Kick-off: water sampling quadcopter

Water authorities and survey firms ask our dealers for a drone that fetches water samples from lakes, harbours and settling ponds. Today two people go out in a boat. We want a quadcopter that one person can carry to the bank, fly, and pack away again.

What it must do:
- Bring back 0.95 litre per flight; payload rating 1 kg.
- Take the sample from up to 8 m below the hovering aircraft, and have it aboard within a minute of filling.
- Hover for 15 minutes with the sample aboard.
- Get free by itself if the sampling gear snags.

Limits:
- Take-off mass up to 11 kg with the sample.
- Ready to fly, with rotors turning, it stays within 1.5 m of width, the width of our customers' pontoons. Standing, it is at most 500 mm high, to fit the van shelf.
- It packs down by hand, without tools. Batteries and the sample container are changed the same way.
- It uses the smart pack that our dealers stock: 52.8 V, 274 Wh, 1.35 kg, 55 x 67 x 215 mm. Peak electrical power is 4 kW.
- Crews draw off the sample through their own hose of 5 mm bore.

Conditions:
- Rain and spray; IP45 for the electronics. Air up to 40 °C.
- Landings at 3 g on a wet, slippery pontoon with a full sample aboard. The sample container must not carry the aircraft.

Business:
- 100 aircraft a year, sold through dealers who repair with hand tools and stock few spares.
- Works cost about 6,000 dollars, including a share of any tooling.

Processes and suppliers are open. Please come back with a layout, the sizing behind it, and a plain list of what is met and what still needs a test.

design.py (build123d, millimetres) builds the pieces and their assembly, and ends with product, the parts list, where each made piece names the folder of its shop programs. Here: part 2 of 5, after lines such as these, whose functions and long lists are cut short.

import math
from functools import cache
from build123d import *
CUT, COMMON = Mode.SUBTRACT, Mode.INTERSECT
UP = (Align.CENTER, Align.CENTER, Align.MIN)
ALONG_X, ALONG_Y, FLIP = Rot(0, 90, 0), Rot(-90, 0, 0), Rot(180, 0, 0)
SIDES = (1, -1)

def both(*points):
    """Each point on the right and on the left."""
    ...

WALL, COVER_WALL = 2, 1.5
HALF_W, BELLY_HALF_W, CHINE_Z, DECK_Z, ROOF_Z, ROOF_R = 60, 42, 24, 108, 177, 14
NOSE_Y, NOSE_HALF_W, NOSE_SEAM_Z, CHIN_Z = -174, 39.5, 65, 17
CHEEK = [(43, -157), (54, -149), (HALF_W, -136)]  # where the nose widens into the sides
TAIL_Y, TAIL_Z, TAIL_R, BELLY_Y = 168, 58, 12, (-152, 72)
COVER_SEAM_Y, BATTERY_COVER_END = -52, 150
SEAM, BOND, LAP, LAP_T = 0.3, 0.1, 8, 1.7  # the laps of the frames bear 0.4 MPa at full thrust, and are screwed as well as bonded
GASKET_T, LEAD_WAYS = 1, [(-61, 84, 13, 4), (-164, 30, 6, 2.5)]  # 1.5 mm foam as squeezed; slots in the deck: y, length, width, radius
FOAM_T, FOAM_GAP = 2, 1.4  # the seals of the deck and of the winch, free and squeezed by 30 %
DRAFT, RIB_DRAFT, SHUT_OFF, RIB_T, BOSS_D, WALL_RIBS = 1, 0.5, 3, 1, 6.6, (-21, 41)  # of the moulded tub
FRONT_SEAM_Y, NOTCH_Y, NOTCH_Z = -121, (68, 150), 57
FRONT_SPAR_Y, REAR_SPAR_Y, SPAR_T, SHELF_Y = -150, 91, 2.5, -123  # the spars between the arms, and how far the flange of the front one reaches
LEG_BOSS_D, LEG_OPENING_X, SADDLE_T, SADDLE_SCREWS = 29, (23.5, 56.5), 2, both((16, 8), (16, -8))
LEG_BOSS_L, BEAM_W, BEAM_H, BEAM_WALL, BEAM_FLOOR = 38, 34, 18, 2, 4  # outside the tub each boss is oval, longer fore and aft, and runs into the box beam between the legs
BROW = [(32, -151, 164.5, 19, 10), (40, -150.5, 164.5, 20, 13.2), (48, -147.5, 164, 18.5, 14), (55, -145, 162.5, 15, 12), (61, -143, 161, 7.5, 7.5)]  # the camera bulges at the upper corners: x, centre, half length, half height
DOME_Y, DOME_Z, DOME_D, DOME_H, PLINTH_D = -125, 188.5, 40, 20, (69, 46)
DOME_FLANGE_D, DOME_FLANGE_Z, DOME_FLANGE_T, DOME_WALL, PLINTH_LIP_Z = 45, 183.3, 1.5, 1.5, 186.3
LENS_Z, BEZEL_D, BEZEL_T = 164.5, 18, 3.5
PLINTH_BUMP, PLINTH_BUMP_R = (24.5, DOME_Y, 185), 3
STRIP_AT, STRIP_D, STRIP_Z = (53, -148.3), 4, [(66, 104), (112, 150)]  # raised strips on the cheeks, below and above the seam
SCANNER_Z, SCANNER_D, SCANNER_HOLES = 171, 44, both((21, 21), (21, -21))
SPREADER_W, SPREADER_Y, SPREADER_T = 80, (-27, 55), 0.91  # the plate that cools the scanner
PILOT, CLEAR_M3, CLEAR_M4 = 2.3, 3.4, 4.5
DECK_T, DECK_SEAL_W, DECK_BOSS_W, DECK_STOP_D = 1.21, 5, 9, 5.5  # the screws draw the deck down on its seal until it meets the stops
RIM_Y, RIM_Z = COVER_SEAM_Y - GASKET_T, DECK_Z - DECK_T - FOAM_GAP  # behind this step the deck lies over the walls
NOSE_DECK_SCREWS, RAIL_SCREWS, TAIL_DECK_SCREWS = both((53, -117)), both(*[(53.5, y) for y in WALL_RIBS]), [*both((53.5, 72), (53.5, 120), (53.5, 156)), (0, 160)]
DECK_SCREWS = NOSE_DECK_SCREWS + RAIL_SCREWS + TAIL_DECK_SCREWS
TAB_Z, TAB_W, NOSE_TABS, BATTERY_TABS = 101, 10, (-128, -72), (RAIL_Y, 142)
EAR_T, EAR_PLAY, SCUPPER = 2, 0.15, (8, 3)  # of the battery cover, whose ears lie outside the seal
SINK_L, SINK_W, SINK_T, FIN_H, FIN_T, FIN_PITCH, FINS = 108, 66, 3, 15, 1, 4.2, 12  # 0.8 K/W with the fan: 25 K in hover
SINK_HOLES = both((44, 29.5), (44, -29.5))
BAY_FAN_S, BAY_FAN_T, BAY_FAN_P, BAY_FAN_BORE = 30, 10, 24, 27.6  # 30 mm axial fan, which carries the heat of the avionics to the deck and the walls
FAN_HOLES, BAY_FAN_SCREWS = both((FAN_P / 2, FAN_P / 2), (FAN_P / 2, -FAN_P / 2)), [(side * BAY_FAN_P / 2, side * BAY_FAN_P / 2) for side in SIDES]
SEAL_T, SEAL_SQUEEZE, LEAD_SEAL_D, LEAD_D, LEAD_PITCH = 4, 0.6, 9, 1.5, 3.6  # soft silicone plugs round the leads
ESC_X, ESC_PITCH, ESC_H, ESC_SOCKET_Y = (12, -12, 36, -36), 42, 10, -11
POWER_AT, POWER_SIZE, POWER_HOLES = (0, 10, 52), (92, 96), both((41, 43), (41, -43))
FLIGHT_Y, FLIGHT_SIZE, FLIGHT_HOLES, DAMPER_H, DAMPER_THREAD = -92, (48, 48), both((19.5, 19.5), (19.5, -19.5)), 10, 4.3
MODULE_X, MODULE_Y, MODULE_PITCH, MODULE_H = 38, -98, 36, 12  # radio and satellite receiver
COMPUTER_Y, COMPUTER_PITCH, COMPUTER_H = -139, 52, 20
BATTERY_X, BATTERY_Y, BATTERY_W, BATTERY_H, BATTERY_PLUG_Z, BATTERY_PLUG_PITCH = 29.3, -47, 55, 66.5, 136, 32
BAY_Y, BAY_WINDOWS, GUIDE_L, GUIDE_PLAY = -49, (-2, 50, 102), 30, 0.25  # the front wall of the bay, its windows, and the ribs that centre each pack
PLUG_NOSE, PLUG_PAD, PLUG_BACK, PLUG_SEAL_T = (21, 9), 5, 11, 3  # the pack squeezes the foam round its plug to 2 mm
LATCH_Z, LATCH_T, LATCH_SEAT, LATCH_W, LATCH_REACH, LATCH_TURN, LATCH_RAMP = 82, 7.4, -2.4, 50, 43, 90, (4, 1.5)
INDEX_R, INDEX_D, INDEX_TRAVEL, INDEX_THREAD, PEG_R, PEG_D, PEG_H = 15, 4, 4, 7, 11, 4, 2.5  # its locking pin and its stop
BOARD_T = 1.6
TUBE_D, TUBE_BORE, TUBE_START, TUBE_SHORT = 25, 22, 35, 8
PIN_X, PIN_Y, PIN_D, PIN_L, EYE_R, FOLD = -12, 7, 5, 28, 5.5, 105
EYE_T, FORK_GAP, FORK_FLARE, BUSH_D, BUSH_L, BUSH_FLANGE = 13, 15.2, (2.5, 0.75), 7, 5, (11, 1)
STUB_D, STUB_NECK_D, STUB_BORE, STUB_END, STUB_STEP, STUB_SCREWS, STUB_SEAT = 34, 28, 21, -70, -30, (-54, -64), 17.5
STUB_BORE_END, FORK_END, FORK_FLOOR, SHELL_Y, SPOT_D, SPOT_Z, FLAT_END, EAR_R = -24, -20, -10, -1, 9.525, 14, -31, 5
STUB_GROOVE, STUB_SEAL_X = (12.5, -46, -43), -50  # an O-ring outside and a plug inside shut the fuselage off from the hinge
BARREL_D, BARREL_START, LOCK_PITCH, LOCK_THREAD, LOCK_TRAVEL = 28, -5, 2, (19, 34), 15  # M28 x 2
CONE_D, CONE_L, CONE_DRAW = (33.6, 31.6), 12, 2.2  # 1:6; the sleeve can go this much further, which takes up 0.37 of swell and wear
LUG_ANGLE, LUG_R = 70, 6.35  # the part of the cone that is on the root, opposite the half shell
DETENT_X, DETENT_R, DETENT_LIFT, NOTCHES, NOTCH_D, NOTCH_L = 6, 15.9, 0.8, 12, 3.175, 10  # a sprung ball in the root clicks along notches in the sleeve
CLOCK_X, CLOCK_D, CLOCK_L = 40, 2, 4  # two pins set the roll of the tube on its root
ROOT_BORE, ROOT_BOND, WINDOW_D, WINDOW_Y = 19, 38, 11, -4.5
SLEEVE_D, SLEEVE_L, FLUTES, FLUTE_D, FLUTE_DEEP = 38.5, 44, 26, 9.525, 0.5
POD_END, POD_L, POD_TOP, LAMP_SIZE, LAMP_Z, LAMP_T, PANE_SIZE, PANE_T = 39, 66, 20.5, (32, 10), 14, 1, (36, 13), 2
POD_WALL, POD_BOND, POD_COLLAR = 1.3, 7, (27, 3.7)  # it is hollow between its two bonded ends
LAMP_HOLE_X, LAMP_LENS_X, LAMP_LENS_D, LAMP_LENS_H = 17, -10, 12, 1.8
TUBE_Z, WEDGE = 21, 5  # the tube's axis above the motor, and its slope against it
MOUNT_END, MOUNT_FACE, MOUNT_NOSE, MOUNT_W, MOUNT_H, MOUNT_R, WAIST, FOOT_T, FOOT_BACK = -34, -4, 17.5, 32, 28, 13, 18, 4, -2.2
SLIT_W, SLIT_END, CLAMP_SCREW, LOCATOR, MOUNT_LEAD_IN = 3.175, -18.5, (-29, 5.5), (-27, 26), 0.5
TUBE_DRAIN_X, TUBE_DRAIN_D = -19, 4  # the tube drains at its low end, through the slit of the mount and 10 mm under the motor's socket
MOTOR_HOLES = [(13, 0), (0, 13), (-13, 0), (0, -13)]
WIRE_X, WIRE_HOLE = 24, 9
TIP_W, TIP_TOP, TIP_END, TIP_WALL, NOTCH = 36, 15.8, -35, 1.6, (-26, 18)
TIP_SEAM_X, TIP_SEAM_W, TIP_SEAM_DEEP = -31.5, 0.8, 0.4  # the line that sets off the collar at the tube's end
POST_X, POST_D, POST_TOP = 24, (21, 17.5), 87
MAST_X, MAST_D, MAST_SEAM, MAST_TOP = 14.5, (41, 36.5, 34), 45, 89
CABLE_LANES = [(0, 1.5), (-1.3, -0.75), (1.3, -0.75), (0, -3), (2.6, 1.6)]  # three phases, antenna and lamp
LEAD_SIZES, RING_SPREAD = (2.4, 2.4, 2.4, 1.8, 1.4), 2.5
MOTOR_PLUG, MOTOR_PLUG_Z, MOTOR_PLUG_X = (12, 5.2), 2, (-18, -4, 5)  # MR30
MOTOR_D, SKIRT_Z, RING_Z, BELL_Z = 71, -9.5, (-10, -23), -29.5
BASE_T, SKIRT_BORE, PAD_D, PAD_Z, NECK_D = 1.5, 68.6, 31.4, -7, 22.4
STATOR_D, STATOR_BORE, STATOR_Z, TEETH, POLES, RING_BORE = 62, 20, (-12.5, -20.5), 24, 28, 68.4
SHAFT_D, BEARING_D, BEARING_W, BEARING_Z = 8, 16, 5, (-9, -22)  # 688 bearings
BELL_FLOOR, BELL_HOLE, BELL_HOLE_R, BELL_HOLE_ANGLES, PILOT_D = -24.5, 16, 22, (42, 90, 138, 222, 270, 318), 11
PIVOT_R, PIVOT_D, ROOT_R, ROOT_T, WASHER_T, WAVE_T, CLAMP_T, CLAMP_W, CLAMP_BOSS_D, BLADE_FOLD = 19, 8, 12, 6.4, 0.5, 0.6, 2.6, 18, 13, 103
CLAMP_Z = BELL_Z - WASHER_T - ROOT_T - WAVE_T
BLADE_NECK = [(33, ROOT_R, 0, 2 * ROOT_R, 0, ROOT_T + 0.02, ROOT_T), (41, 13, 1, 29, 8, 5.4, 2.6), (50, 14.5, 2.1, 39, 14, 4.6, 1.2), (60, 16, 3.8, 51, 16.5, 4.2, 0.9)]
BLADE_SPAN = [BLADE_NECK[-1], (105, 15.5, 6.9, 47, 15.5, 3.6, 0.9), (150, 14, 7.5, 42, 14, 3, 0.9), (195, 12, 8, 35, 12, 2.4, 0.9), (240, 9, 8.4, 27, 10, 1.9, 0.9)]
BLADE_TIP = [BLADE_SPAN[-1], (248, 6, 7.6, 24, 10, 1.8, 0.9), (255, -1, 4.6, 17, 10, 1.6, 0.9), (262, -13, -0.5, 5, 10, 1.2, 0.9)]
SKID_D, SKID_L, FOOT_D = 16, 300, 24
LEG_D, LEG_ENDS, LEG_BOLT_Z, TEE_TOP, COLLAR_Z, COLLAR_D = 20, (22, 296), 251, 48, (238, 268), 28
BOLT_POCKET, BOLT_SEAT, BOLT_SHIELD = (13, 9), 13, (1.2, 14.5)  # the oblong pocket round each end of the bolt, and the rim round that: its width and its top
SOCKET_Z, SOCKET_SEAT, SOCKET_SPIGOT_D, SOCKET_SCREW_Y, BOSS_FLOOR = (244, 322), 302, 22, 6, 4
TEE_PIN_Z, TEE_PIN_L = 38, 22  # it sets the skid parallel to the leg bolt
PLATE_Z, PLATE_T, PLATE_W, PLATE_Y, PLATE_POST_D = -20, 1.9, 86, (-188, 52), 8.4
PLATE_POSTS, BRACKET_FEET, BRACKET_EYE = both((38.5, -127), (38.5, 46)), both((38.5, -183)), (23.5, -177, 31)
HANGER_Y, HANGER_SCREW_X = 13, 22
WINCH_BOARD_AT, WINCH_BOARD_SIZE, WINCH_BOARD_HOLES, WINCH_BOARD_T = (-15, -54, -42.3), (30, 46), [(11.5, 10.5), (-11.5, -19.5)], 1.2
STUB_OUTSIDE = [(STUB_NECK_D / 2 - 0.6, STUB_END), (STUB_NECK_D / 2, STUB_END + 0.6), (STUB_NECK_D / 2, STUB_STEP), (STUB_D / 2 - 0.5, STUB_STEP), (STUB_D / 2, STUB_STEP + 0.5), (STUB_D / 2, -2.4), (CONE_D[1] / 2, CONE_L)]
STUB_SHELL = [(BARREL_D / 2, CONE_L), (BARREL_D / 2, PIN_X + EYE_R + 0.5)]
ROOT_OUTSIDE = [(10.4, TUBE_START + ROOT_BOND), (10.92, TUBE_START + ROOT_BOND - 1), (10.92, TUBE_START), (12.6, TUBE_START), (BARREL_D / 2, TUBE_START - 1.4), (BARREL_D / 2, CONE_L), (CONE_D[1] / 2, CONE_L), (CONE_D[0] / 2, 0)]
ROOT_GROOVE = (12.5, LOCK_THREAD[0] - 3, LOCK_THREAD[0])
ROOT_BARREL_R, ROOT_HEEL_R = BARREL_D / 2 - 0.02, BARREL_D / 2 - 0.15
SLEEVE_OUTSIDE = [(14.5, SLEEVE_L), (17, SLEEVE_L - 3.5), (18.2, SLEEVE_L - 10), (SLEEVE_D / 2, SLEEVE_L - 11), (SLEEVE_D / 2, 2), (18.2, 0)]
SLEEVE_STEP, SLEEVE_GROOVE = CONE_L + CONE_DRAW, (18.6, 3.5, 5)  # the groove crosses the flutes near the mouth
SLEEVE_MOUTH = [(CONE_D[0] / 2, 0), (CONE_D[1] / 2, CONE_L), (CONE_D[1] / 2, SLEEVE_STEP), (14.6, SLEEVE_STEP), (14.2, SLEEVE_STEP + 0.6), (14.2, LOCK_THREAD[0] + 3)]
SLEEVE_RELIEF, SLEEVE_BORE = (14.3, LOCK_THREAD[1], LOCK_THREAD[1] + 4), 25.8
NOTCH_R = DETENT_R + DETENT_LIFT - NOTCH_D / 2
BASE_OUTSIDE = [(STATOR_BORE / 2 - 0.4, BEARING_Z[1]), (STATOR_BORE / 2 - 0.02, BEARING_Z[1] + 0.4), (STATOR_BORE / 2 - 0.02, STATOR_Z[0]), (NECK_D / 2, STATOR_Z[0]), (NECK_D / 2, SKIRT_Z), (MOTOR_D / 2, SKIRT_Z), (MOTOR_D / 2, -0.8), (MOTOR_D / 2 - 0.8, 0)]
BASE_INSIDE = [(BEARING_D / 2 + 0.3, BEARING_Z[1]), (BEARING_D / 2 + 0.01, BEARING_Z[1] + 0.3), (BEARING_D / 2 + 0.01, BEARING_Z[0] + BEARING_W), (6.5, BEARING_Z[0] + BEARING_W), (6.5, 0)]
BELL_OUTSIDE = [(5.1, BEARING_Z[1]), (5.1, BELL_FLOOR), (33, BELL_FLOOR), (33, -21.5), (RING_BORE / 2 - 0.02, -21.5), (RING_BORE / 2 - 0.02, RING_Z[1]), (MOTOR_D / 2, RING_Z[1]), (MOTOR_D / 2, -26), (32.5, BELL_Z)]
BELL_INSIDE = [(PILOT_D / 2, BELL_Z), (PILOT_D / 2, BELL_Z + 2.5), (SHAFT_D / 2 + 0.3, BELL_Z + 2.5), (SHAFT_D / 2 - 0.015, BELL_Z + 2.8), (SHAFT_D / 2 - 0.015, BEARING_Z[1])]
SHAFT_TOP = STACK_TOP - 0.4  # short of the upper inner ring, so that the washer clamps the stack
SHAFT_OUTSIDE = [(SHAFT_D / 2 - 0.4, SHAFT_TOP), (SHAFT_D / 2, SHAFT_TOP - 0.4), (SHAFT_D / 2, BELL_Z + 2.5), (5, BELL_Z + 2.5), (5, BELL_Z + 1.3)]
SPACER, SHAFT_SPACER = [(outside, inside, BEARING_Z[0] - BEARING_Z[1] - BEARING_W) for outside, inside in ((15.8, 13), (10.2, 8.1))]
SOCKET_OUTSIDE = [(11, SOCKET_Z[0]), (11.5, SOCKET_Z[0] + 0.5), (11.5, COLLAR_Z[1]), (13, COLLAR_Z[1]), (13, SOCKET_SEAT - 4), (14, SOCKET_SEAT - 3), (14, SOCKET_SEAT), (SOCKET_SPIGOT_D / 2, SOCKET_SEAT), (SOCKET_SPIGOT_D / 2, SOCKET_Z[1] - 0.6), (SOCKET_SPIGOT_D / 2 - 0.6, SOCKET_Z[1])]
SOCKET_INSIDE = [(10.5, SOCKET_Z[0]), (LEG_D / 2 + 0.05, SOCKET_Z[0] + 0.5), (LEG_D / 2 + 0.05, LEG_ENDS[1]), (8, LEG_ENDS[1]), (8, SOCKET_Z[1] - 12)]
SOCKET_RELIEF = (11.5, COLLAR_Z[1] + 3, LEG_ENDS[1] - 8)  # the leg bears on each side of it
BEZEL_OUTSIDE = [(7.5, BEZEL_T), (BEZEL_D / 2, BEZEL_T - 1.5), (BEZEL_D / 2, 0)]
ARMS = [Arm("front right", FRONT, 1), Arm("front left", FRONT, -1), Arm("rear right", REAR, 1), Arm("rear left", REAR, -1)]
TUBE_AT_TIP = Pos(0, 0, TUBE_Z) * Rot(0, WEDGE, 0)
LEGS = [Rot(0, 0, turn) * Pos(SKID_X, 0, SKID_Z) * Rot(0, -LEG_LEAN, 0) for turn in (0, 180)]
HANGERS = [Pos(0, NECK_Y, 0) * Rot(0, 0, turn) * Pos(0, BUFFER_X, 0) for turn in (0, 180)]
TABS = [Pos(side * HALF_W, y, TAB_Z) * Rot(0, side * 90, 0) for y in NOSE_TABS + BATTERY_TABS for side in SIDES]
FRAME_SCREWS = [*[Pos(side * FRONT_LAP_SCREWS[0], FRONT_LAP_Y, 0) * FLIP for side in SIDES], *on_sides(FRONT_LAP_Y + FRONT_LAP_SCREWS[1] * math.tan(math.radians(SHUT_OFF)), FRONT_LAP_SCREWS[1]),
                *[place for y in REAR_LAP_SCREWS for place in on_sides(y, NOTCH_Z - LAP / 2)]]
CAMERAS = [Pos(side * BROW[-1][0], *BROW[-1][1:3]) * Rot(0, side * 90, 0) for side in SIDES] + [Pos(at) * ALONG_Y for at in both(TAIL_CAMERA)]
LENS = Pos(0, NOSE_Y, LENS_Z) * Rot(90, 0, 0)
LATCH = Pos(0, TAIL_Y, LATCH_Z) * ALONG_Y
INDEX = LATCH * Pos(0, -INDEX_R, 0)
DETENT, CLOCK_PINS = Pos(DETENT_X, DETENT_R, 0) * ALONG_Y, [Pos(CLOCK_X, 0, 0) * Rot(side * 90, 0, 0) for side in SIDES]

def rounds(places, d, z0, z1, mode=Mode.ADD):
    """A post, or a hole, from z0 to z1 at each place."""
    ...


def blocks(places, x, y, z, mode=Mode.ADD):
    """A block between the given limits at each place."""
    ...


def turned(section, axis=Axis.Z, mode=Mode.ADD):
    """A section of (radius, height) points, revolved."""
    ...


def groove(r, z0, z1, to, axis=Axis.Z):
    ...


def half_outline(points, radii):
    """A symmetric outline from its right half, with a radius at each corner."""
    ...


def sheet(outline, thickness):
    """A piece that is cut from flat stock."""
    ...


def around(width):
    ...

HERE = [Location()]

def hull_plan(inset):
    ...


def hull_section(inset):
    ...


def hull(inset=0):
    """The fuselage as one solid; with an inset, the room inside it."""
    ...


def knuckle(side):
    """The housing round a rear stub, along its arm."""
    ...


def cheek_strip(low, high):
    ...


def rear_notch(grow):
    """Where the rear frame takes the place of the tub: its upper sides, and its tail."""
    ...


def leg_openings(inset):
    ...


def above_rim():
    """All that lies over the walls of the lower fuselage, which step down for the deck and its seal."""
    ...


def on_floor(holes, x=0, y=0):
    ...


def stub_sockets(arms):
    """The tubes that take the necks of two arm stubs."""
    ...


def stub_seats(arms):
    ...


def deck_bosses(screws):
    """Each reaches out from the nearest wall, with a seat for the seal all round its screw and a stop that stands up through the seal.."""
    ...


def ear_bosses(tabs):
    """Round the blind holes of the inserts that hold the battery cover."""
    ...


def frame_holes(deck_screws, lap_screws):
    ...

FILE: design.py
def make_rear_frame():
    """The tail with both knuckles. Its lap is bonded and screwed into the tub."""
    arms, across, under_deck = ARMS[2:], around(2 * HALF_W), DECK_Z - DECK_T
    with BuildPart() as frame:
        add(hull() & rear_notch(-SEAM))
        add([arm.socket * knuckle(arm.side) for arm in arms])
        rounds(TABS[6:], 7, -1, 0)
        rounds([LATCH * Rot(0, 0, 90 + LATCH_TURN / 2) * Pos(PEG_R, 0, 0)], PEG_D, -1, PEG_H)
        add([hull(WALL), above_rim()], mode=CUT)
        with BuildPart():  # lap, spar, spine and bosses
            add(hull(WALL / 2) & rear_notch(LAP))
            add([hull(WALL + LAP_T), rear_notch(-4), above_rim()], mode=CUT)
            blocks(HERE, across, (REAR_SPAR_Y, REAR_SPAR_Y + SPAR_T), (0, 100 + SPAR_T))
            blocks([(0, 0, z) for z in (60, 100)], across, (NOTCH_Y[0], REAR_SPAR_Y + SPAR_T), (0, SPAR_T))
            rounds([Pos(x, 0, z) * ALONG_Y for x, z in ((0, 82), (0, 36), *both((35, 36)))], 28, REAR_SPAR_Y, REAR_SPAR_Y + SPAR_T, CUT)
            with BuildSketch(Plane.YZ):  # the spine bears the deck, and the pull of the latch
                Polygon((REAR_SPAR_Y, under_deck), (REAR_SPAR_Y, 97), (TAIL_Y - 35, 97), (TAIL_Y - 8, LATCH_Z - 10), (TAIL_Y, LATCH_Z - 18), (TAIL_Y, RIM_Z), (BATTERY_COVER_END, RIM_Z), (BATTERY_COVER_END, under_deck), align=None)
            extrude(amount=SPAR_T / 2, both=True)
            rounds([LATCH], 11, -13, 0)
            rounds([INDEX], INDEX_D + 5, -INDEX_TRAVEL - 2.5, 0)
            rounds(CAMERAS[2:], 14, -8, 0)
            stub_sockets(arms)
            deck_bosses(TAIL_DECK_SCREWS)
            ear_bosses(TABS[6:])
            rounds(FRAME_SCREWS[4:], BOSS_D, -11.5, 0)
            add(hull(WALL + BOND) + (hull(WALL / 2) & rear_notch(-SEAM)), mode=COMMON)
        stub_seats(arms)
        frame_holes(TAIL_DECK_SCREWS, FRAME_SCREWS[4:])
        rounds(TABS[6:], 4, -8, 0, CUT)
        rounds(CAMERAS[2:], 11.2, -8, 1, CUT)
        rounds([LATCH], 5, -11.5, LATCH_SEAT, CUT)
        rounds([LATCH], 5.2, LATCH_SEAT, 0, CUT)
        rounds([INDEX], INDEX_D + 0.3, -INDEX_TRAVEL - 0.5, 0, CUT)
    return frame.part


def make_leg_saddle():
    """It lies under the belly and carries the legs' moment across."""
    floor = BEAM_FLOOR - BEAM_H
    with BuildPart() as piece:
        with BuildSketch(Plane.XZ):
            add(hull_section(-SADDLE_T))
            with Locations((0, CHINE_Z + ROOF_Z)):
                Rectangle(200, 2 * ROOF_Z - 2, mode=CUT)
        extrude(amount=LEG_BOSS_D / 2 + 5, both=True)
        extrude(Plane.XZ * half_outline([(26, -BEAM_H), (46, -12), (46, 0)], (10, 0, 0)), amount=BEAM_W / 2, both=True)  # box beam
        extrude(Plane.XZ * half_outline([(24, floor), (33, floor + 2.7), (24, -SADDLE_T)], (0, 0, 0)), amount=BEAM_W / 2 - BEAM_WALL, both=True, mode=CUT)
        rounds([Pos(0, 0, -8.5) * ALONG_Y], 7, *around(BEAM_W), CUT)  # the powder leaves here
        rounds(SADDLE_SCREWS, BOSS_D, -10, 0)
        with BuildSketch(*[leg * Pos(0, 0, SOCKET_SEAT) for leg in LEGS]):  # the cheeks of the bosses
            Ellipse(LEG_BOSS_D / 2, LEG_BOSS_L / 2)
        extrude(amount=SOCKET_Z[1] - SOCKET_SEAT)
        add(hull(WALL), mode=CUT)
        rounds(LEGS, LEG_BOSS_D, SOCKET_SEAT, SOCKET_Z[1] + BOSS_FLOOR)
        add(hull() - leg_openings(SEAM), mode=CUT)
        rounds(LEGS, LEG_BOSS_D, SOCKET_SEAT - 10, SOCKET_SEAT, CUT)
        rounds(LEGS, SOCKET_SPIGOT_D + 0.2, SOCKET_SEAT, SOCKET_Z[1], CUT)
        rounds([leg * Pos(0, side * SOCKET_SCREW_Y, 0) for leg in LEGS for side in SIDES], CLEAR_M4, SOCKET_Z[1], SOCKET_Z[1] + BOSS_FLOOR, CUT)
        rounds(SADDLE_SCREWS, PILOT, -9, 0, CUT)
    return piece.part


def brows(inset):
    with BuildPart() as bulges:
        for x, y, z, half_l, half_h in BROW[:-1] if inset else BROW:
            with BuildSketch(Plane.YZ.offset(x)), Locations((y, z)):
                Ellipse(half_l - inset, half_h - inset)
        loft()
        mirror(about=Plane.YZ)
    return bulges.part


def cover_tabs(places):
    """Tabs that reach down inside the lower fuselage, each with the hole for an insert."""
    for tab in places:
        side = math.copysign(1, tab.position.X)
        blocks([(0, tab.position.Y)], (side * (HALF_W - 8), side * (HALF_W - WALL - SEAM)), around(TAB_W), (TAB_Z - 4.5, DECK_Z + 3.5))
        blocks([(0, tab.position.Y)], (side * (HALF_W - 8), side * (HALF_W - 1)), around(TAB_W), (DECK_Z + GASKET_T, DECK_Z + 3.5))
    rounds(places, 4, -9, -WALL, CUT)


def behind_nose_cover(gap):
    """All that lies behind and below the nose cover, grown by a gap."""
    with BuildPart() as rest:
        blocks(HERE, around(200), (COVER_SEAM_Y - gap, TAIL_Y), (0, ROOF_Z))
        blocks(HERE, around(200), (CHEEK[0][1] - 4 - gap, 0), (0, DECK_Z + gap))
        blocks(HERE, around(200), (NOSE_Y - 1, 0), (0, NOSE_SEAM_Z + gap))
    return rest.part


def make_nose_gasket():
    """Foam tape all along the edge of the nose cover, across under the wall of the battery bay, and down the step of the tub to the deck's seal."""
    with BuildPart() as gasket:
        add(hull() & behind_nose_cover(GASKET_T))
        add([hull(WALL), behind_nose_cover(0)], mode=CUT)
        blocks(HERE, around(2 * HALF_W), (RIM_Y, BAY_Y), (DECK_Z, DECK_Z + GASKET_T))
        blocks(both((HALF_W - WALL / 2, 0)), around(WALL), (RIM_Y, COVER_SEAM_Y), (DECK_Z - DECK_T, DECK_Z))
    return gasket.part


def make_nose_cover():
    dome, foot, top = [(0, DOME_Y)], PLINTH_D[0] / 2, PLINTH_D[1] / 2
    scanner_screws = [(x, DOME_Y + y) for x, y in SCANNER_HOLES]
    with BuildPart() as cover:
        add(hull())
        add([brows(0), cheek_strip(*STRIP_Z[1])])
        with Locations((0, DOME_Y, ROOF_Z)):
            Cone(foot, top, DOME_Z - ROOF_Z, align=UP)
        with Locations(*both(PLINTH_BUMP)):
            Sphere(PLINTH_BUMP_R, rotation=(90, 0, 0))
        add(hull(COVER_WALL), mode=CUT)
        add(brows(WALL), mode=CUT)
        with Locations((0, DOME_Y, ROOF_Z - WALL)):
            Cone(foot - 1, top - 0.5, PLINTH_LIP_Z - ROOF_Z + WALL, align=UP, mode=CUT)
        add(behind_nose_cover(GASKET_T), mode=CUT)
        rounds(dome, DOME_D + 0.5, PLINTH_LIP_Z, DOME_Z, CUT)
        rounds(scanner_screws, 6.5, SCANNER_Z, ROOF_Z + 1.5)
        rounds(scanner_screws, PILOT, SCANNER_Z, ROOF_Z + 2, CUT)
        rounds([LENS], BEZEL_D - 1, -4, 0)  # flat seats for the camera and its bezel
        rounds([LENS], 12.3, -4, 0, CUT)
        rounds(CAMERAS[:2], 14, -8, -2.5)
        rounds(CAMERAS[:2], 11.2, -8, 1, CUT)
        cover_tabs(TABS[:4])
    return cover.part


def make_battery_cover():
    plugs = [Pos(x, COVER_SEAM_Y, BATTERY_PLUG_Z) * Rot(90, 0, 0) for x in (BATTERY_X, -BATTERY_X)]
    screws = [plug * Pos(side * BATTERY_PLUG_PITCH / 2, 0, 0) for plug in plugs for side in SIDES]
    inner, outer = BATTERY_X - BATTERY_W / 2 - GUIDE_PLAY, BATTERY_X + BATTERY_W / 2 + GUIDE_PLAY
    with BuildPart() as cover:
        extrude(Plane.XZ.offset(-COVER_SEAM_Y) * hull_section(0), amount=BATTERY_COVER_END - COVER_SEAM_Y, dir=(0, 1, 0))
        extrude(Plane.XZ.offset(-BAY_Y) * hull_section(COVER_WALL), amount=TAIL_Y - BAY_Y, dir=(0, 1, 0), mode=CUT)
        blocks(HERE, around(COVER_WALL), (BAY_Y, BATTERY_COVER_END), (DECK_Z, ROOF_Z - 1))  # wall between the packs
        blocks(HERE, around(200), around(400), (0, DECK_Z), CUT)
        blocks(HERE, around(200), (COVER_SEAM_Y, BAY_Y), (DECK_Z, DECK_Z + GASKET_T), CUT)
        blocks(HERE, around(200), (BAY_Y, BAY_Y + SCUPPER[0]), (DECK_Z, DECK_Z + SCUPPER[1]), CUT)  # rain runs off the deck here and at the tail
        with BuildSketch(Plane.YZ):
            with Locations(*[(y, 138.5) for y in BAY_WINDOWS]):
                RectangleRounded(44, 35, 7)
        extrude(amount=HALF_W, both=True, mode=CUT)  # the packs cool through these windows
        with BuildSketch(Plane.XY.offset(ROOF_Z)), Locations(*both(*[(25, y) for y in BAY_WINDOWS])):
            RectangleRounded(38, 44, 7)
        extrude(amount=-WALL, mode=CUT)
        with BuildSketch(*[Plane.XY.offset(z) for z in (116, 157)]):  # tapered ribs centre each pack before it meets its plug
            for face, wall in both((inner, 0.5), (outer, HALF_W - 1)):
                wall = math.copysign(wall, face)
                Polygon((wall, BAY_Y), (face, BAY_Y), (face, BAY_Y + GUIDE_L / 2), (wall, BAY_Y + 1.5 * GUIDE_L), align=None)
        extrude(amount=4, dir=(0, 0, 1))
        blocks(plugs, around(40), around(14), (0, PLUG_PAD))
        rounds(screws, PILOT, -2.3, PLUG_PAD, CUT)
        blocks(plugs, around(PLUG_NOSE[0] + 0.6), around(PLUG_NOSE[1] + 0.6), (-4, PLUG_PAD), CUT)
        for tab in TABS[4:]:  # ears, each with a lead-in at its tip
            side, face, low = math.copysign(1, tab.position.X), HALF_W + EAR_PLAY, TAB_Z - TAB_W / 2
            ear = [(face, DECK_Z), (face, low + 1), (face + 0.8, low), (face + EAR_T, low), (face + EAR_T, DECK_Z + 4), (HALF_W, DECK_Z + 10), (HALF_W - 1, DECK_Z + 10), (HALF_W - 1, DECK_Z)]
            with BuildSketch(Plane.XZ.offset(-tab.position.Y)):
                Polygon(*[(side * x, z) for x, z in ear[::int(side)]], align=None)
            extrude(amount=TAB_W / 2, both=True)
        rounds(TABS[4:], CLEAR_M3, 0, EAR_PLAY + EAR_T, CUT)
    return cover.part


def plug_seal_outline():
    with BuildSketch() as outline:
        RectangleRounded(PLUG_NOSE[0] + 9, PLUG_NOSE[1] + 9, 3)
        Rectangle(PLUG_NOSE[0] - 0.4, PLUG_NOSE[1] - 0.4, mode=CUT)
    return outline.sketch


def make_plug_seal():
    """It grips the plug's nose, shuts the wall round it, and keeps the pack against the latch.."""
    return sheet(plug_seal_outline(), PLUG_SEAL_T)


def lead_seal_outline(d, holes):
    """holes: the place and the diameter of each lead."""
    with BuildSketch() as outline:
        Circle(d / 2 + SEAL_SQUEEZE)
        for place, lead in holes:
            with Locations(place):
                Circle(lead / 2 - 0.05, mode=CUT)
    return outline.sketch


LEAD_SEAL_HOLES = [((side * LEAD_PITCH / 2, 0), LEAD_D) for side in SIDES]


def make_lead_seal():
    """It is slit to each hole, and goes round two leads once their plugs are through the wall.."""
    return sheet(lead_seal_outline(LEAD_SEAL_D, LEAD_SEAL_HOLES), SEAL_T)


def spreader_outline():
    with BuildSketch() as outline:
        with Locations((0, sum(SPREADER_Y) / 2)):
            RectangleRounded(SPREADER_W, SPREADER_Y[1] - SPREADER_Y[0], 8)
        Circle(SCANNER_D / 2 + 0.25, mode=CUT)
        with Locations(*SCANNER_HOLES):
            Circle(CLEAR_M3 / 2, mode=CUT)
    return outline.sketch


def make_heat_spreader():
    return sheet(spreader_outline(), SPREADER_T)


def deck_edge():
    """Under the nose cover it lies between the walls; under the open battery bay it lies over them, and has no notch."""
    with BuildSketch() as outline:
        add(hull_plan(0))
        with Locations((0, COVER_SEAM_Y)):
            Rectangle(200, 200, align=(Align.CENTER, Align.MAX), mode=CUT)
        add(hull_plan(WALL + GASKET_T))
        with Locations(*[(tab.position.X, tab.position.Y) for tab in TABS[:4]]):
            RectangleRounded(16 + 2 * GASKET_T, TAB_W + 2 * GASKET_T, 1, mode=CUT)
    return outline.sketch


def lead_way(row, inset=0):
    y, long, wide, r = row
    with BuildSketch() as slot, Locations((0, y)):
        RectangleRounded(long - 2 * inset, wide - 2 * inset, r - inset)
    return slot.sketch

def deck_outline():
    holes = DECK_SCREWS + on_floor(FLIGHT_HOLES + BAY_FAN_SCREWS, y=FLIGHT_Y) + both((COMPUTER_PITCH / 2, COMPUTER_Y), *[(MODULE_X, MODULE_Y + side * MODULE_PITCH / 2) for side in SIDES])
    with BuildSketch() as outline:
        add(deck_edge())
        add([lead_way(row) for row in LEAD_WAYS], mode=CUT)
        with Locations((0, FLIGHT_Y)):  # the air goes up here, and comes down through the lead ways
            Circle(BAY_FAN_BORE / 2 - 0.5, mode=CUT)
        with Locations(*holes):
            Circle(CLEAR_M3 / 2, mode=CUT)
    return outline.sketch


def make_deck():
    with BuildPart() as deck:
        extrude(deck_outline(), amount=DECK_T, dir=(0, 0, 1))
    return deck.part


def deck_seal_outline():
    screws = RAIL_SCREWS + TAIL_DECK_SCREWS
    with BuildSketch() as outline:
        add(hull_plan(0))
        add(hull_plan(DECK_SEAL_W), mode=CUT)
        with Locations((0, RIM_Y)):
            Rectangle(200, 200, align=(Align.CENTER, Align.MAX), mode=CUT)
        with Locations(*screws):
            Circle(DECK_BOSS_W / 2 + 0.5)
            Circle(DECK_STOP_D / 2 + 0.15, mode=CUT)
    return outline.sketch


def make_deck_seal():
    """One unbroken piece of foam between the deck and the top of the walls, with an eye round each screw: it parts the open battery bay from the electronics below.."""
    return sheet(deck_seal_outline(), FOAM_T)


def edge_grommet(row):
    with BuildPart() as strip:
        extrude(Pos(0, 0, -0.7) * lead_way(row, -1), amount=DECK_T + 1.4)
        extrude(lead_way(row, -1) - lead_way(row), amount=DECK_T, mode=CUT)
        extrude(Pos(0, 0, -0.7) * lead_way(row, 0.8), amount=DECK_T + 1.4, mode=CUT)
    return strip.part


def dome_body(inset):
    r, top = DOME_D / 2 - inset, DOME_Z + DOME_H - inset - DOME_FLANGE_Z
    with BuildPart() as body:
        with BuildSketch(Plane.XZ) as section:
            Polygon((0, 0), (r + 0.2, 0), (r - 0.5, top), (0, top), align=None)
            fillet(section.vertices().group_by(Axis.Y)[-1].sort_by(Axis.X)[-1], 15.5 - inset)
        revolve(axis=Axis.Z)
    return body.part


def make_dome():
    with BuildPart() as dome:
        add(dome_body(0))
        rounds(HERE, DOME_FLANGE_D, 0, DOME_FLANGE_T)
        add(dome_body(DOME_WALL), mode=CUT)
    return dome.part


def make_camera_bezel():
    with BuildPart() as bezel:
        turned([*BEZEL_OUTSIDE, (6, 0), (6, BEZEL_T)])  # M12 x 0.5 lens thread
    return bezel.part


def sink_section():
    """Across the heat sink: its base lies on 0, and the fins hang below."""
    fins = [p for k in range(FINS) for y in [(k - (FINS - 1) / 2) * FIN_PITCH] for p in ((y - FIN_T / 2, 0), (y - FIN_T / 2, -FIN_H), (y + FIN_T / 2, -FIN_H), (y + FIN_T / 2, 0))]
    return [(-SINK_W / 2, SINK_T), (-SINK_W / 2, 0), *fins, (SINK_W / 2, 0), (SINK_W / 2, SINK_T)]


ESC_HOLES = [(x, side * ESC_PITCH / 2) for x in ESC_X for side in SIDES]


def make_heat_sink():
    with BuildPart() as sink:
        with BuildSketch(Plane.YZ):
            Polygon(*sink_section(), align=None)
        extrude(amount=SINK_L / 2, both=True)
        rounds(SINK_HOLES, CLEAR_M3, 0, SINK_T, CUT)
        rounds(ESC_HOLES, 3, 0, SINK_T, CUT)
    return sink.part


def make_battery_latch():
    """A quarter turn frees both packs. Shut, a sprung pin locks it to the tail.."""
    half, (ramp_l, ramp_h), play = LATCH_W / 2, LATCH_RAMP, 0.2
    short = math.degrees(play / PEG_R)
    with BuildPart() as latch:
        extrude(half_outline([(14, 16), (17, -14), (half, -24), (half, -LATCH_REACH)], (12, 10, 4, 5)), amount=LATCH_T, dir=(0, 0, 1))
        for edge in (Pos(half, 0, 0), Rot(0, 0, 180) * Pos(half, 0, 0), Rot(0, 0, -90) * Pos(LATCH_REACH, 0, 0)):  # these ramps draw the packs home
            with BuildSketch(edge * Plane.XZ.location):
                Polygon((-ramp_l, 0), (0, 0), (0, ramp_h), align=None)
            extrude(amount=LATCH_REACH, both=True, mode=CUT)
        blocks(both((13, 0)), around(3), (8 - LATCH_REACH, 4), (0.5 * LATCH_T, LATCH_T + 4))  # ribs
        with BuildSketch():  # the peg on the tail runs in this groove
            SlotArc(Edge.make_circle(PEG_R, start_angle=90 - LATCH_TURN / 2 + short, end_angle=90 + LATCH_TURN / 2 - short), PEG_D + 2 * play)
        extrude(amount=PEG_H + 0.5, dir=(0, 0, 1), mode=CUT)
        rounds(HERE, 5.3, 0, LATCH_T, CUT)
        rounds([(0, -INDEX_R)], 8.15, 0, LATCH_T, CUT)
    return latch.part


def board(size, holes, d, t=BOARD_T):
    with BuildPart() as blank:
        with BuildSketch():
            RectangleRounded(*size, 2)
            if holes:
                with Locations(*holes):
                    Circle(d / 2, mode=CUT)
        extrude(amount=t)
    return blank.part


def make_power_board():
    return board(POWER_SIZE, POWER_HOLES, 3.2)


def make_flight_board():
    return board(FLIGHT_SIZE, FLIGHT_HOLES, 3.2)


def make_winch_board():
    return board(WINCH_BOARD_SIZE, WINCH_BOARD_HOLES, 2.7, WINCH_BOARD_T)


def make_lamp_board():
    return board(LAMP_SIZE, [], 0, LAMP_T)


# ---- Folding joints
def make_arm_stub():
    nose = PIN_X + EYE_R
    with BuildPart() as stub:
        turned([*STUB_OUTSIDE, *STUB_SHELL, (0, STUB_SHELL[-1][1]), (0, STUB_BORE_END), (STUB_BORE / 2, STUB_BORE_END), (STUB_BORE / 2, STUB_END)], Axis.X)
        groove(*STUB_GROOVE, STUB_D, Axis.X)
        with BuildSketch() as waste:  # leaves the half shell and the outline of the ears
            Polygon((FLAT_END, PIN_Y + EYE_R), (nose, PIN_Y + EYE_R), (nose, SHELL_Y), (CONE_L, SHELL_Y), (CONE_L, STUB_D), (FLAT_END, STUB_D), align=None)
            fillet(waste.vertices().sort_by_distance((nose, PIN_Y + EYE_R, 0))[0], EAR_R)
        extrude(amount=STUB_D, both=True, mode=CUT)
        with BuildSketch(Plane.XZ.offset(-FORK_FLOOR)):
            SlotCenterPoint(((FORK_END + nose + 4) / 2, 0), (FORK_END, 0), FORK_GAP)
            with Locations((STUB_SHELL[-1][1], 0)):  # lead-in for the eye
                Polygon((-FORK_FLARE[0], FORK_GAP / 2), (-FORK_FLARE[0], -FORK_GAP / 2), (0, -FORK_GAP / 2 - FORK_FLARE[1]), (0, FORK_GAP / 2 + FORK_FLARE[1]), align=None)
        extrude(amount=-STUB_D, mode=CUT)
        rounds([(PIN_X, PIN_Y)], SPOT_D, SPOT_Z, STUB_D, CUT)
        rounds([(PIN_X, PIN_Y)], PIN_D - 0.02, -STUB_D, STUB_D, CUT)
        with Locations((PIN_X, PIN_Y, SPOT_Z - 0.5)):
            Cone(PIN_D / 2 - 0.1, PIN_D / 2 + 0.4, 0.5, align=UP, mode=CUT)
        rounds([(x, 0) for x in STUB_SCREWS], 4, -STUB_D, STUB_D, CUT)
    return stub.part


def make_root_fitting():
    end = TUBE_START + ROOT_BOND
    with BuildPart() as root:
        turned([*ROOT_OUTSIDE, (ROOT_HEEL_R, 0), (ROOT_HEEL_R, PIN_X - EYE_R), (0, PIN_X - EYE_R), (0, 0), (ROOT_BORE / 2, 0), (ROOT_BORE / 2, end)], Axis.X)
        groove(*ROOT_GROOVE, BARREL_D, Axis.X)
        with BuildSketch(Plane.YZ):  # the half shell of the stub lies here, and completes the cone
            SlotArc(Edge.make_circle(ROOT_BARREL_R + LUG_R, start_angle=LUG_ANGLE, end_angle=360 - LUG_ANGLE), 2 * LUG_R)
        extrude(amount=CONE_L, dir=(1, 0, 0), mode=CUT)
        with BuildPart(mode=CUT):  # all round the eye
            blocks(HERE, (PIN_X - EYE_R, BARREL_START), around(40), around(40))
            with BuildSketch():
                SlotCenterPoint((0, PIN_Y), (PIN_X, PIN_Y), 2 * EYE_R)
            extrude(amount=EYE_T / 2, both=True, mode=CUT)
        rounds([(PIN_X, PIN_Y)], BUSH_D, -EYE_T, EYE_T, CUT)
        rounds([Pos(0, WINDOW_Y, 0) * ALONG_X], WINDOW_D, BARREL_START, 0.5, CUT)
        rounds([DETENT], 4, -DETENT_R, 2, CUT)
        rounds([DETENT], CLEAR_M4, -2 * DETENT_R, -DETENT_R, CUT)  # the plunger goes in here
        rounds(CLOCK_PINS, CLOCK_D + 0.05, 0, TUBE_D, CUT)
    return root.part


def stub_seal_holes(arm):
    return [((RING_SPREAD * y, RING_SPREAD * z), d) for (y, z), d in zip(CABLE_LANES, LEAD_SIZES if arm.front else LEAD_SIZES[:-1])]


def make_front_stub_seal():
    return sheet(lead_seal_outline(STUB_BORE, stub_seal_holes(ARMS[0])), SEAL_T)


def make_rear_stub_seal():
    return sheet(lead_seal_outline(STUB_BORE, stub_seal_holes(ARMS[2])), SEAL_T)


def make_lock_sleeve():
    thread = [(BARREL_D / 2, SLEEVE_MOUTH[-1][1]), (BARREL_D / 2, LOCK_THREAD[1]), (SLEEVE_BORE / 2, LOCK_THREAD[1]), (SLEEVE_BORE / 2, SLEEVE_L)]
    with BuildPart() as sleeve:
        turned([*SLEEVE_OUTSIDE, *SLEEVE_MOUTH, *thread])
        groove(*SLEEVE_RELIEF, 10)
        groove(*SLEEVE_GROOVE, SLEEVE_D)
        with PolarLocations((SLEEVE_D + FLUTE_D) / 2 - FLUTE_DEEP, FLUTES):
            Cylinder(FLUTE_D / 2, SLEEVE_L, align=UP, mode=CUT)
        with PolarLocations(NOTCH_R, NOTCHES):
            Cylinder(NOTCH_D / 2, NOTCH_L, align=UP, mode=CUT)
    return sleeve.part


def arm_tube(arm):
    """The holes at its two ends are drilled in one jig: they set the tilt of the rotor."""
    here = arm.tube.inverse()
    with BuildPart() as tube:
        rounds([ALONG_X], TUBE_D, TUBE_START, arm.reach - TUBE_SHORT)
        rounds([ALONG_X], TUBE_BORE, TUBE_START, arm.reach - TUBE_SHORT, CUT)
        rounds([here * arm.tip * Pos(LOCATOR[0], 0, LOCATOR[1]) * ALONG_Y], 3.2, -TUBE_D, TUBE_D, CUT)
        rounds([here * arm.hinge * pin for pin in CLOCK_PINS], CLOCK_D + 0.05, 0, TUBE_D, CUT)
        rounds([Pos(arm.reach + TUBE_DRAIN_X, 0, 0)], TUBE_DRAIN_D, -TUBE_D, 0, CUT)
        if arm.front:
            rounds([here * arm.pod * Pos(LAMP_HOLE_X, 0, 0)], 5, 0, TUBE_D, CUT)
    return tube.part


def make_front_right_arm_tube():
    return arm_tube(ARMS[0])


def make_front_left_arm_tube():
    return arm_tube(ARMS[1])


def make_rear_arm_tube():
    return arm_tube(ARMS[2])


def cable_ring_outline():
    with BuildSketch() as outline:
        add(lead_seal_outline(TUBE_BORE, stub_seal_holes(ARMS[0])[3:4]))
        with Locations((0, MOTOR_PLUG_Z)):  # it holds the motor's socket
            Rectangle(MOTOR_PLUG[0] - 0.2, MOTOR_PLUG[1] - 0.2, mode=CUT)
    return outline.sketch


def make_cable_ring():
    return sheet(cable_ring_outline(), SEAL_T)


def pod_body(inset):
    waist = [(8.5, -14.5), (17, -4), (15.5, 12), (8.5, POD_TOP)]
    end = [(7, -13.6), (13.6, -5), (13.6, 6.5), (6.5, 13.6)]
    with BuildPart() as body:
        for x, section in ((-POD_L / 2, end), (12 - POD_L / 2, waist), (POD_L / 2 - 11, waist), (POD_L / 2, end)):
            with BuildSketch(Plane.YZ.offset(x)):
                add(half_outline(section, (1.5, 1.5, 1.5, 1.5)))
                if inset:
                    offset(amount=-inset)
        loft(ruled=True)
    return body.part


def make_lamp_pod():
    with BuildPart() as pod:
        add(pod_body(0))
        rounds([Pos(POD_L / 2, 0, 0) * ALONG_X], POD_COLLAR[0], 0, POD_COLLAR[1])  # collar, up to the tip cover
        with BuildPart(mode=CUT):  # hollow, round the lamp's box
            add(pod_body(POD_WALL))
            blocks(HERE, around(POD_L - 2 * POD_BOND), around(40), around(50), COMMON)
            blocks(HERE, around(PANE_SIZE[0] + 6), around(PANE_SIZE[1] + 2.4), (0, POD_TOP), CUT)
        rounds([ALONG_X], TUBE_D + 0.2, -POD_L, POD_L, CUT)
        with BuildSketch(Plane.XY.offset(POD_TOP - PANE_T)):
            RectangleRounded(PANE_SIZE[0] + 0.4, PANE_SIZE[1] + 0.4, 2.2)
        extrude(amount=PANE_T, mode=CUT)
        with BuildSketch(Plane.XY.offset(LAMP_Z)):
            RectangleRounded(LAMP_SIZE[0] + 0.6, LAMP_SIZE[1] + 0.6, 2)
        extrude(amount=POD_TOP - LAMP_Z, mode=CUT)
        rounds([(LAMP_HOLE_X, 0)], 5, 0, POD_TOP - PANE_T, CUT)  # lead way
    return pod.part


def make_lamp_window():
    return board(PANE_SIZE, [], 0, PANE_T)


# ---- Arm tips
def mount_section():
    """Across the tube: the barrel and the pedestal under it."""
    with BuildSketch() as section:
        RectangleRounded(MOUNT_W, MOUNT_H, MOUNT_R)
        with Locations((0, -TUBE_Z)):
            Rectangle(WAIST, TUBE_Z)
        fillet([v for v in section.vertices() if abs(abs(v.X) - WAIST / 2) < 1e-6 and v.Y > -MOUNT_H / 2], 5.5)
    return section.sketch


def mount_foot():
    return half_outline([(MOUNT_W / 2, MOUNT_FACE - 2), (MOUNT_W / 2, 6), (4.5, MOUNT_NOSE)], (0, 8, 4)).rotate(Axis.Z, -90)


def make_motor_mount():
    bore = [TUBE_AT_TIP * ALONG_X]
    with BuildPart() as mount:
        extrude(TUBE_AT_TIP * (Plane.YZ.offset(MOUNT_END) * mount_section()), amount=-MOUNT_END, dir=Plane(TUBE_AT_TIP).x_dir)
        blocks(HERE, (MOUNT_FACE, 10), around(50), (0, 50), CUT)
        blocks(HERE, (-50, 10), around(50), (-20, 0), CUT)
        with BuildPart():
            extrude(mount_foot(), amount=FOOT_T, dir=(0, 0, 1))
            blocks([TUBE_AT_TIP], (-20, FOOT_BACK), around(50), (-30, 0), CUT)
            blocks(HERE, (MOUNT_FACE - 1, 0), around(WAIST), (0, FOOT_T))
        rounds(bore, TUBE_D + 0.04, MOUNT_END, -TUBE_SHORT, CUT)
        rounds(bore, TUBE_BORE, -TUBE_SHORT, 0, CUT)
        with Locations(bore[0] * Pos(0, 0, MOUNT_END)):
            Cone(TUBE_D / 2 + MOUNT_LEAD_IN, TUBE_D / 2 - MOUNT_LEAD_IN, 2 * MOUNT_LEAD_IN, align=UP, mode=CUT)
        with BuildSketch():
            SlotCenterPoint((MOUNT_END, 0), (SLIT_END, 0), SLIT_W)
        extrude(amount=12.5, mode=CUT)
        rounds(MOTOR_HOLES, CLEAR_M3, 0, FOOT_T, CUT)
        rounds([MOTOR_HOLES[2]], 6.35, FOOT_T, 40, CUT)  # the key reaches this screw through the barrel
        clamp = [Pos(CLAMP_SCREW[0], 0, CLAMP_SCREW[1]) * ALONG_Y]
        rounds(clamp, CLEAR_M3, -WAIST, 0, CUT)
        rounds(clamp, 3, 0, WAIST, CUT)
        rounds([Pos(LOCATOR[0], 0, LOCATOR[1]) * ALONG_Y], 3, -MOUNT_W, MOUNT_W, CUT)
    return mount.part


def saddle_section(inset):
    return half_outline([(TIP_W / 2 - inset, -40), (TIP_W / 2 - inset, TIP_TOP - inset)], (0, 14 - inset))


def saddle(inset, nose_x, nose_r):
    """The part of a tip cover that lies over the mount, drawn in to a round nose."""
    half, tail = TIP_W / 2 - inset, TIP_END - 10 * bool(inset)
    with BuildPart() as body:
        extrude(TUBE_AT_TIP * (Plane.YZ * saddle_section(inset)), amount=60, both=True)
        with BuildSketch(Plane.XY.offset(-10)):
            add(half_outline([(half + 1, tail), (half + 1, nose_x - 22), (nose_r - inset, nose_x), (nose_r - inset - 4, nose_x + 3)], (0, 30, 0, 0)).rotate(Axis.Z, -90))
        extrude(amount=60, mode=COMMON)
    return body.part


def taper(x, lean, rows, inset):
    """An upright post through rows of (height, diameter), leaning outward by so many degrees."""
    with BuildPart() as post:
        turned([(0, rows[0][0]), *[(d / 2 - inset, z) for z, d in rows[:-1]], (rows[-1][1] / 2 - inset, rows[-1][0] - inset), (0, rows[-1][0] - inset)])
    return Pos(x, 0, 0) * Rot(0, lean, 0) * post.part


def open_tip_cover():
    """The foot, the notch under the tube, the line round the collar and the holes of the locating screws."""
    with BuildSketch(TUBE_AT_TIP * Plane.YZ.offset(TIP_SEAM_X).location) as line:
        Rectangle(2 * TIP_W, 2 * TIP_W)
        add(saddle_section(TIP_SEAM_DEEP), mode=CUT)
    extrude(line.sketch, amount=TIP_SEAM_W / 2, both=True, mode=CUT)
    blocks(HERE, around(120), around(60), (-30, 0), CUT)
    with BuildSketch(Plane.XZ) as notch:
        with Locations((NOTCH[0] - 20, NOTCH[1] - 20)):
            RectangleRounded(40, 40, 6)
    extrude(notch.sketch, amount=TIP_W, both=True, mode=CUT)
    locator = Pos(LOCATOR[0], 0, LOCATOR[1]) * ALONG_Y
    rounds([locator], CLEAR_M3, -TIP_W, TIP_W, CUT)


POST_LEAN, MAST_LEAN = -2, 3
POST = Pos(POST_X, 0, 0) * Rot(0, POST_LEAN, 0)
MAST = Pos(MAST_X, 0, 0) * Rot(0, MAST_LEAN, 0)


def make_front_tip_cover():
    rows = [(-5, POST_D[0] + 1), (36, POST_D[0]), (POST_TOP, POST_D[1])]
    with BuildPart() as cover:
        add(taper(POST_X, POST_LEAN, rows, 0))
        fillet(cover.edges().sort_by(Axis.Z)[-1], 4.5)
        add(saddle(0, POST_X + 2, 9))
        fillet(cover.edges(Select.NEW).filter_by_position(Axis.Z, TUBE_Z + 1, POST_TOP), 3)
        with BuildSketch(Plane.YZ.offset(POST_X)):  # pad on the outer end
            with Locations((0, 16)):
                RectangleRounded(11, 25, 3)
        extrude(amount=13.5)
        add(saddle(TIP_WALL, POST_X + 2, 9), mode=CUT)
        add(taper(POST_X, POST_LEAN, [*rows[:-1], (POST_TOP - 2, POST_D[1])], TIP_WALL), mode=CUT)
        open_tip_cover()
    return cover.part


def make_rear_tip_cover():
    rows = [(-5, MAST_D[0] + 0.5), (MAST_SEAM, MAST_D[1])]
    with BuildPart() as cover:
        add(taper(MAST_X, MAST_LEAN, rows, 0))
        add(saddle(0, MAST_X + 4, 16))
        fillet(cover.edges(Select.NEW).filter_by_position(Axis.Z, TUBE_Z + 1, MAST_TOP), 5)
        add(saddle(TIP_WALL, MAST_X + 4, 16), mode=CUT)
        add(taper(MAST_X, MAST_LEAN, rows, TIP_WALL), mode=CUT)
        rounds([MAST], MAST_D[1] - 2, MAST_SEAM, MAST_SEAM + 3)  # the groove under the cap
        rounds([MAST], MAST_D[2] - 2.2, MAST_SEAM + 3, MAST_SEAM + 8)  # spigot for the cap
        rounds([MAST], 28.3, MAST_SEAM + 1, MAST_SEAM + 8, CUT)
        rounds([MAST], 8, MAST_SEAM - 3, MAST_SEAM + 1, CUT)
        open_tip_cover()
    return cover.part


def make_antenna_cap():
    tall = MAST_TOP - MAST_SEAM - 3
    with BuildPart() as cap:
        Cone(MAST_D[1] / 2, MAST_D[2] / 2, tall, align=UP)
        fillet(cap.edges().sort_by(Axis.Z)[-1], 2.5)
        Cone(MAST_D[2] / 2 - 0.5, MAST_D[2] / 2 - TIP_WALL, tall - TIP_WALL, align=UP, mode=CUT)
    return cap.part


# ---- Motors and propellers
def make_motor_base():
    with BuildPart() as base:
        turned([*BASE_OUTSIDE, *reversed(BASE_INSIDE)])
        groove(PAD_D / 2, SKIRT_Z, -BASE_T, SKIRT_BORE / 2)
        groove(NECK_D / 2, SKIRT_Z, PAD_Z, PAD_D / 2)
        rounds(MOTOR_HOLES, 3, PAD_Z, 0, CUT)
        rounds([(WIRE_X, 0)], WIRE_HOLE, -BASE_T, 0, CUT)
    return base.part


def make_motor_bell():
    with BuildPart() as bell:
        turned([*BELL_OUTSIDE, *BELL_INSIDE[:-1], (BELL_INSIDE[-1][0], BEARING_Z[1])])
        rounds([Rot(0, 0, turn) * Pos(BELL_HOLE_R, 0, 0) for turn in BELL_HOLE_ANGLES], BELL_HOLE, BELL_Z, BELL_FLOOR, CUT)
        rounds(both((PIVOT_R, 0)), 4, BELL_Z, BELL_FLOOR, CUT)
    return bell.part


def make_motor_shaft():
    with BuildPart() as shaft:
        turned([*SHAFT_OUTSIDE, (0, SHAFT_OUTSIDE[-1][1]), (0, SHAFT_TOP)])
        rounds(HERE, 4, SHAFT_TOP - 9, SHAFT_TOP, CUT)
        rounds(HERE, 3.3, SHAFT_TOP - 11.5, SHAFT_TOP, CUT)
    return shaft.part


def make_bearing_spacer():
    return ring(*SPACER)


def make_shaft_spacer():
    return ring(*SHAFT_SPACER)


def make_stator():
    with BuildPart() as stator:
        with BuildSketch(Plane.XY.offset(STATOR_Z[1])):
            Circle(STATOR_D / 2)
            with PolarLocations(STATOR_D / 2, TEETH):
                Rectangle(5, 2, mode=CUT)
            Circle(STATOR_BORE / 2, mode=CUT)
        extrude(amount=STATOR_Z[0] - STATOR_Z[1])
        with Locations((0, 0, sum(STATOR_Z) / 2)), PolarLocations(23.5, TEETH, 180 / TEETH):  # coils
            Box(9, 4.4, STATOR_Z[0] - STATOR_Z[1] + 5.6)
    return stator.part


def make_magnet_ring():
    with BuildPart() as rotor:
        with BuildSketch(Plane.XY.offset(RING_Z[1])):
            Circle(MOTOR_D / 2)
            with PolarLocations(MOTOR_D / 2, 2 * POLES):
                Rectangle(0.5, 1.4, mode=CUT)  # fine ribs
            Circle(RING_BORE / 2, mode=CUT)
        extrude(amount=RING_Z[0] - RING_Z[1])
        with Locations((0, 0, sum(STATOR_Z) / 2)), PolarLocations(STATOR_D / 2 + 2, POLES):  # magnets
            Box(3, 5.6, STATOR_Z[0] - STATOR_Z[1])
    return rotor.part


def clamp_outline():
    with BuildSketch() as outline:
        SlotCenterToCenter(2 * PIVOT_R, CLAMP_W)
    return outline.sketch


def make_hub_clamp():
    posts, tall = both((PIVOT_R, 0)), BELL_Z - CLAMP_Z
    with BuildPart() as clamp:
        extrude(clamp_outline(), amount=-CLAMP_T)
        rounds(posts, PIVOT_D, 0, tall)
        rounds(HERE, CLAMP_BOSS_D, 0, tall)
        rounds(HERE, PILOT_D - 0.06, tall, tall + 1)
        with Locations(*[Pos(x, y, -CLAMP_T) * FLIP for x, y in posts]):
            CounterSinkHole(CLEAR_M4 / 2, 4.5, counter_sink_angle=90)
    return clamp.part


def blade_edges(row, hand):
    """Where the leading and the trailing edge of a section lie."""
    r, ahead, high, chord, pitch, *_ = row
    lead = Vector(r - PIVOT_R, hand * ahead, high)
    return lead, lead - Vector(0, hand * chord * math.cos(math.radians(pitch)), chord * math.sin(math.radians(pitch)))


def blade_section(row, hand):
    (lead, trail), (thick, land) = blade_edges(row, hand), row[5:]
    crest, up = lead + (trail - lead) * 0.4, Vector(0, 0, 1)
    camber = 0.35 * (thick - land)
    with BuildLine() as section:
        Spline(lead + up * land / 2, crest + up * (camber + thick / 2), trail + up * land / 2)
        Line(trail + up * land / 2, trail - up * land / 2)
        Spline(trail - up * land / 2, crest + up * (camber - thick / 2), lead - up * land / 2)
        Line(lead - up * land / 2, lead + up * land / 2)
    return Face(section.wire())

def blade(hand):
    """hand is 1 for a rotor that turns anticlockwise seen from above."""
    with BuildPart() as piece:
        extrude(blade_section(BLADE_NECK[0], hand), amount=BLADE_NECK[0][0] - PIVOT_R + ROOT_R, dir=(-1, 0, 0))
        with BuildSketch():
            SlotCenterPoint((2 * ROOT_R, 0), (0, 0), 2 * ROOT_R)
            Circle(PIVOT_D / 2 + 0.1, mode=CUT)
        extrude(amount=ROOT_T, both=True, mode=COMMON)
        for rows in (BLADE_NECK, BLADE_SPAN, BLADE_TIP):
            loft([blade_section(row, hand) for row in rows])
    return piece.part


def make_blade_ccw():
    return blade(1)


def make_blade_cw():
    return blade(-1)


# ---- Legs
LEG_BOLT, TEE_PIN = [Pos(0, 0, z) * Rot(90, 0, 0) for z in (LEG_BOLT_Z, TEE_PIN_Z)]


def make_leg_socket():
    with BuildPart() as socket:
        turned([*SOCKET_OUTSIDE, (0, SOCKET_Z[1]), (0, SOCKET_INSIDE[-1][1]), *reversed(SOCKET_INSIDE)])
        groove(*SOCKET_RELIEF, 0)
        rounds([LEG_BOLT], CLEAR_M3, -COLLAR_D, COLLAR_D, CUT)
        rounds([(0, side * SOCKET_SCREW_Y) for side in SIDES], 4, SOCKET_Z[1] - 8, SOCKET_Z[1], CUT)
        rounds([(0, side * SOCKET_SCREW_Y) for side in SIDES], 3.3, SOCKET_Z[1] - 10, SOCKET_Z[1], CUT)
    return socket.part


def make_leg_collar():
    low, high = COLLAR_Z
    with BuildPart() as collar:
        turned([(11.6, low), (COLLAR_D / 2, low + 7), (COLLAR_D / 2, high - 8), (13.2, high), (11.65, high), (11.65, SOCKET_Z[0] - 0.3), (LEG_D / 2 + 0.1, SOCKET_Z[0] - 0.3), (LEG_D / 2 + 0.1, low)])
        for end in (LEG_BOLT, LEG_BOLT * FLIP):
            with BuildSketch(end * Pos(0, 0, BOLT_SHIELD[1])):
                SlotOverall(*[size + 2 * BOLT_SHIELD[0] for size in BOLT_POCKET], rotation=90)
            extrude(amount=-2.8)
            with BuildSketch(end * Pos(0, 0, BOLT_SEAT)):
                SlotOverall(*BOLT_POCKET, rotation=90)
            extrude(amount=COLLAR_D, mode=CUT)
        rounds([LEG_BOLT], CLEAR_M3, -COLLAR_D, COLLAR_D, CUT)
    return collar.part


def make_leg_tube():
    with BuildPart() as tube:
        add(Pos(0, 0, LEG_ENDS[0]) * ring(LEG_D, LEG_D - 2, LEG_ENDS[1] - LEG_ENDS[0]))
        rounds([LEG_BOLT], 3.1, -LEG_D, LEG_D, CUT)
        rounds([TEE_PIN], 2.05, -LEG_D, LEG_D, CUT)
    return tube.part


def make_skid_tee():
    with BuildPart() as tee:
        turned([(0, 0), (9.5, 0), (10, 13), (11.6, 21), (11.8, 23.5), (11.2, 24), (11.2, 26), (11.8, 26.5), (11.6, TEE_TOP), (0, TEE_TOP)])
        rounds([ALONG_Y], SKID_D + 5, -28, 28)
        with BuildSketch(Plane.XZ):  # rib on the inner side
            Polygon((-9, 27), (-11, 27), (-14, 33), (-14, TEE_TOP - 3), (-11, TEE_TOP), (-9, TEE_TOP), align=None)
        extrude(amount=3, both=True)
        rounds([ALONG_Y], SKID_D + 0.2, -28, 28, CUT)
        rounds(HERE, LEG_D + 0.2, LEG_ENDS[0], TEE_TOP, CUT)
        rounds(HERE, 13, 0, LEG_ENDS[0], CUT)
        rounds([TEE_PIN], 2.1, -LEG_D, LEG_D, CUT)
    return tee.part


def make_skid_tube():
    return ring(SKID_D, SKID_D - 2, SKID_L)


def make_foot():
    """The ball's centre is the origin; the tube ends 2 short of it."""
    with BuildPart() as foot:
        Sphere(FOOT_D / 2)
        with Locations((0, 0, -22)):
            Cone(10, 10.5, 20, align=UP)
        turned([(0, -22), (SKID_D / 2, -22), (SKID_D / 2, -2), (6, -2), (5, 4), (0, 6.5)], mode=CUT)
    return foot.part


# ---- Payload cradle
HANGER_SCREWS = [(hanger * Pos(side * HANGER_SCREW_X, HANGER_Y, 0)).position for hanger in HANGERS for side in SIDES]


def plate_outline():
    with BuildSketch() as outline:
        with Locations((0, sum(PLATE_Y) / 2)):
            RectangleRounded(PLATE_W, PLATE_Y[1] - PLATE_Y[0], 4)
        for y0, y1 in ((-178, -100), (-82, 30)):
            with Locations((0, (y0 + y1) / 2)):
                RectangleRounded(PLATE_W - 24, y1 - y0, 8, mode=CUT)
        with Locations(*PLATE_POSTS, *BRACKET_FEET, *HANGER_SCREWS):
            Circle(CLEAR_M3 / 2, mode=CUT)
    return outline.sketch


def make_payload_plate():
    with BuildPart() as plate:
        extrude(plate_outline(), amount=PLATE_T)
    return plate.part
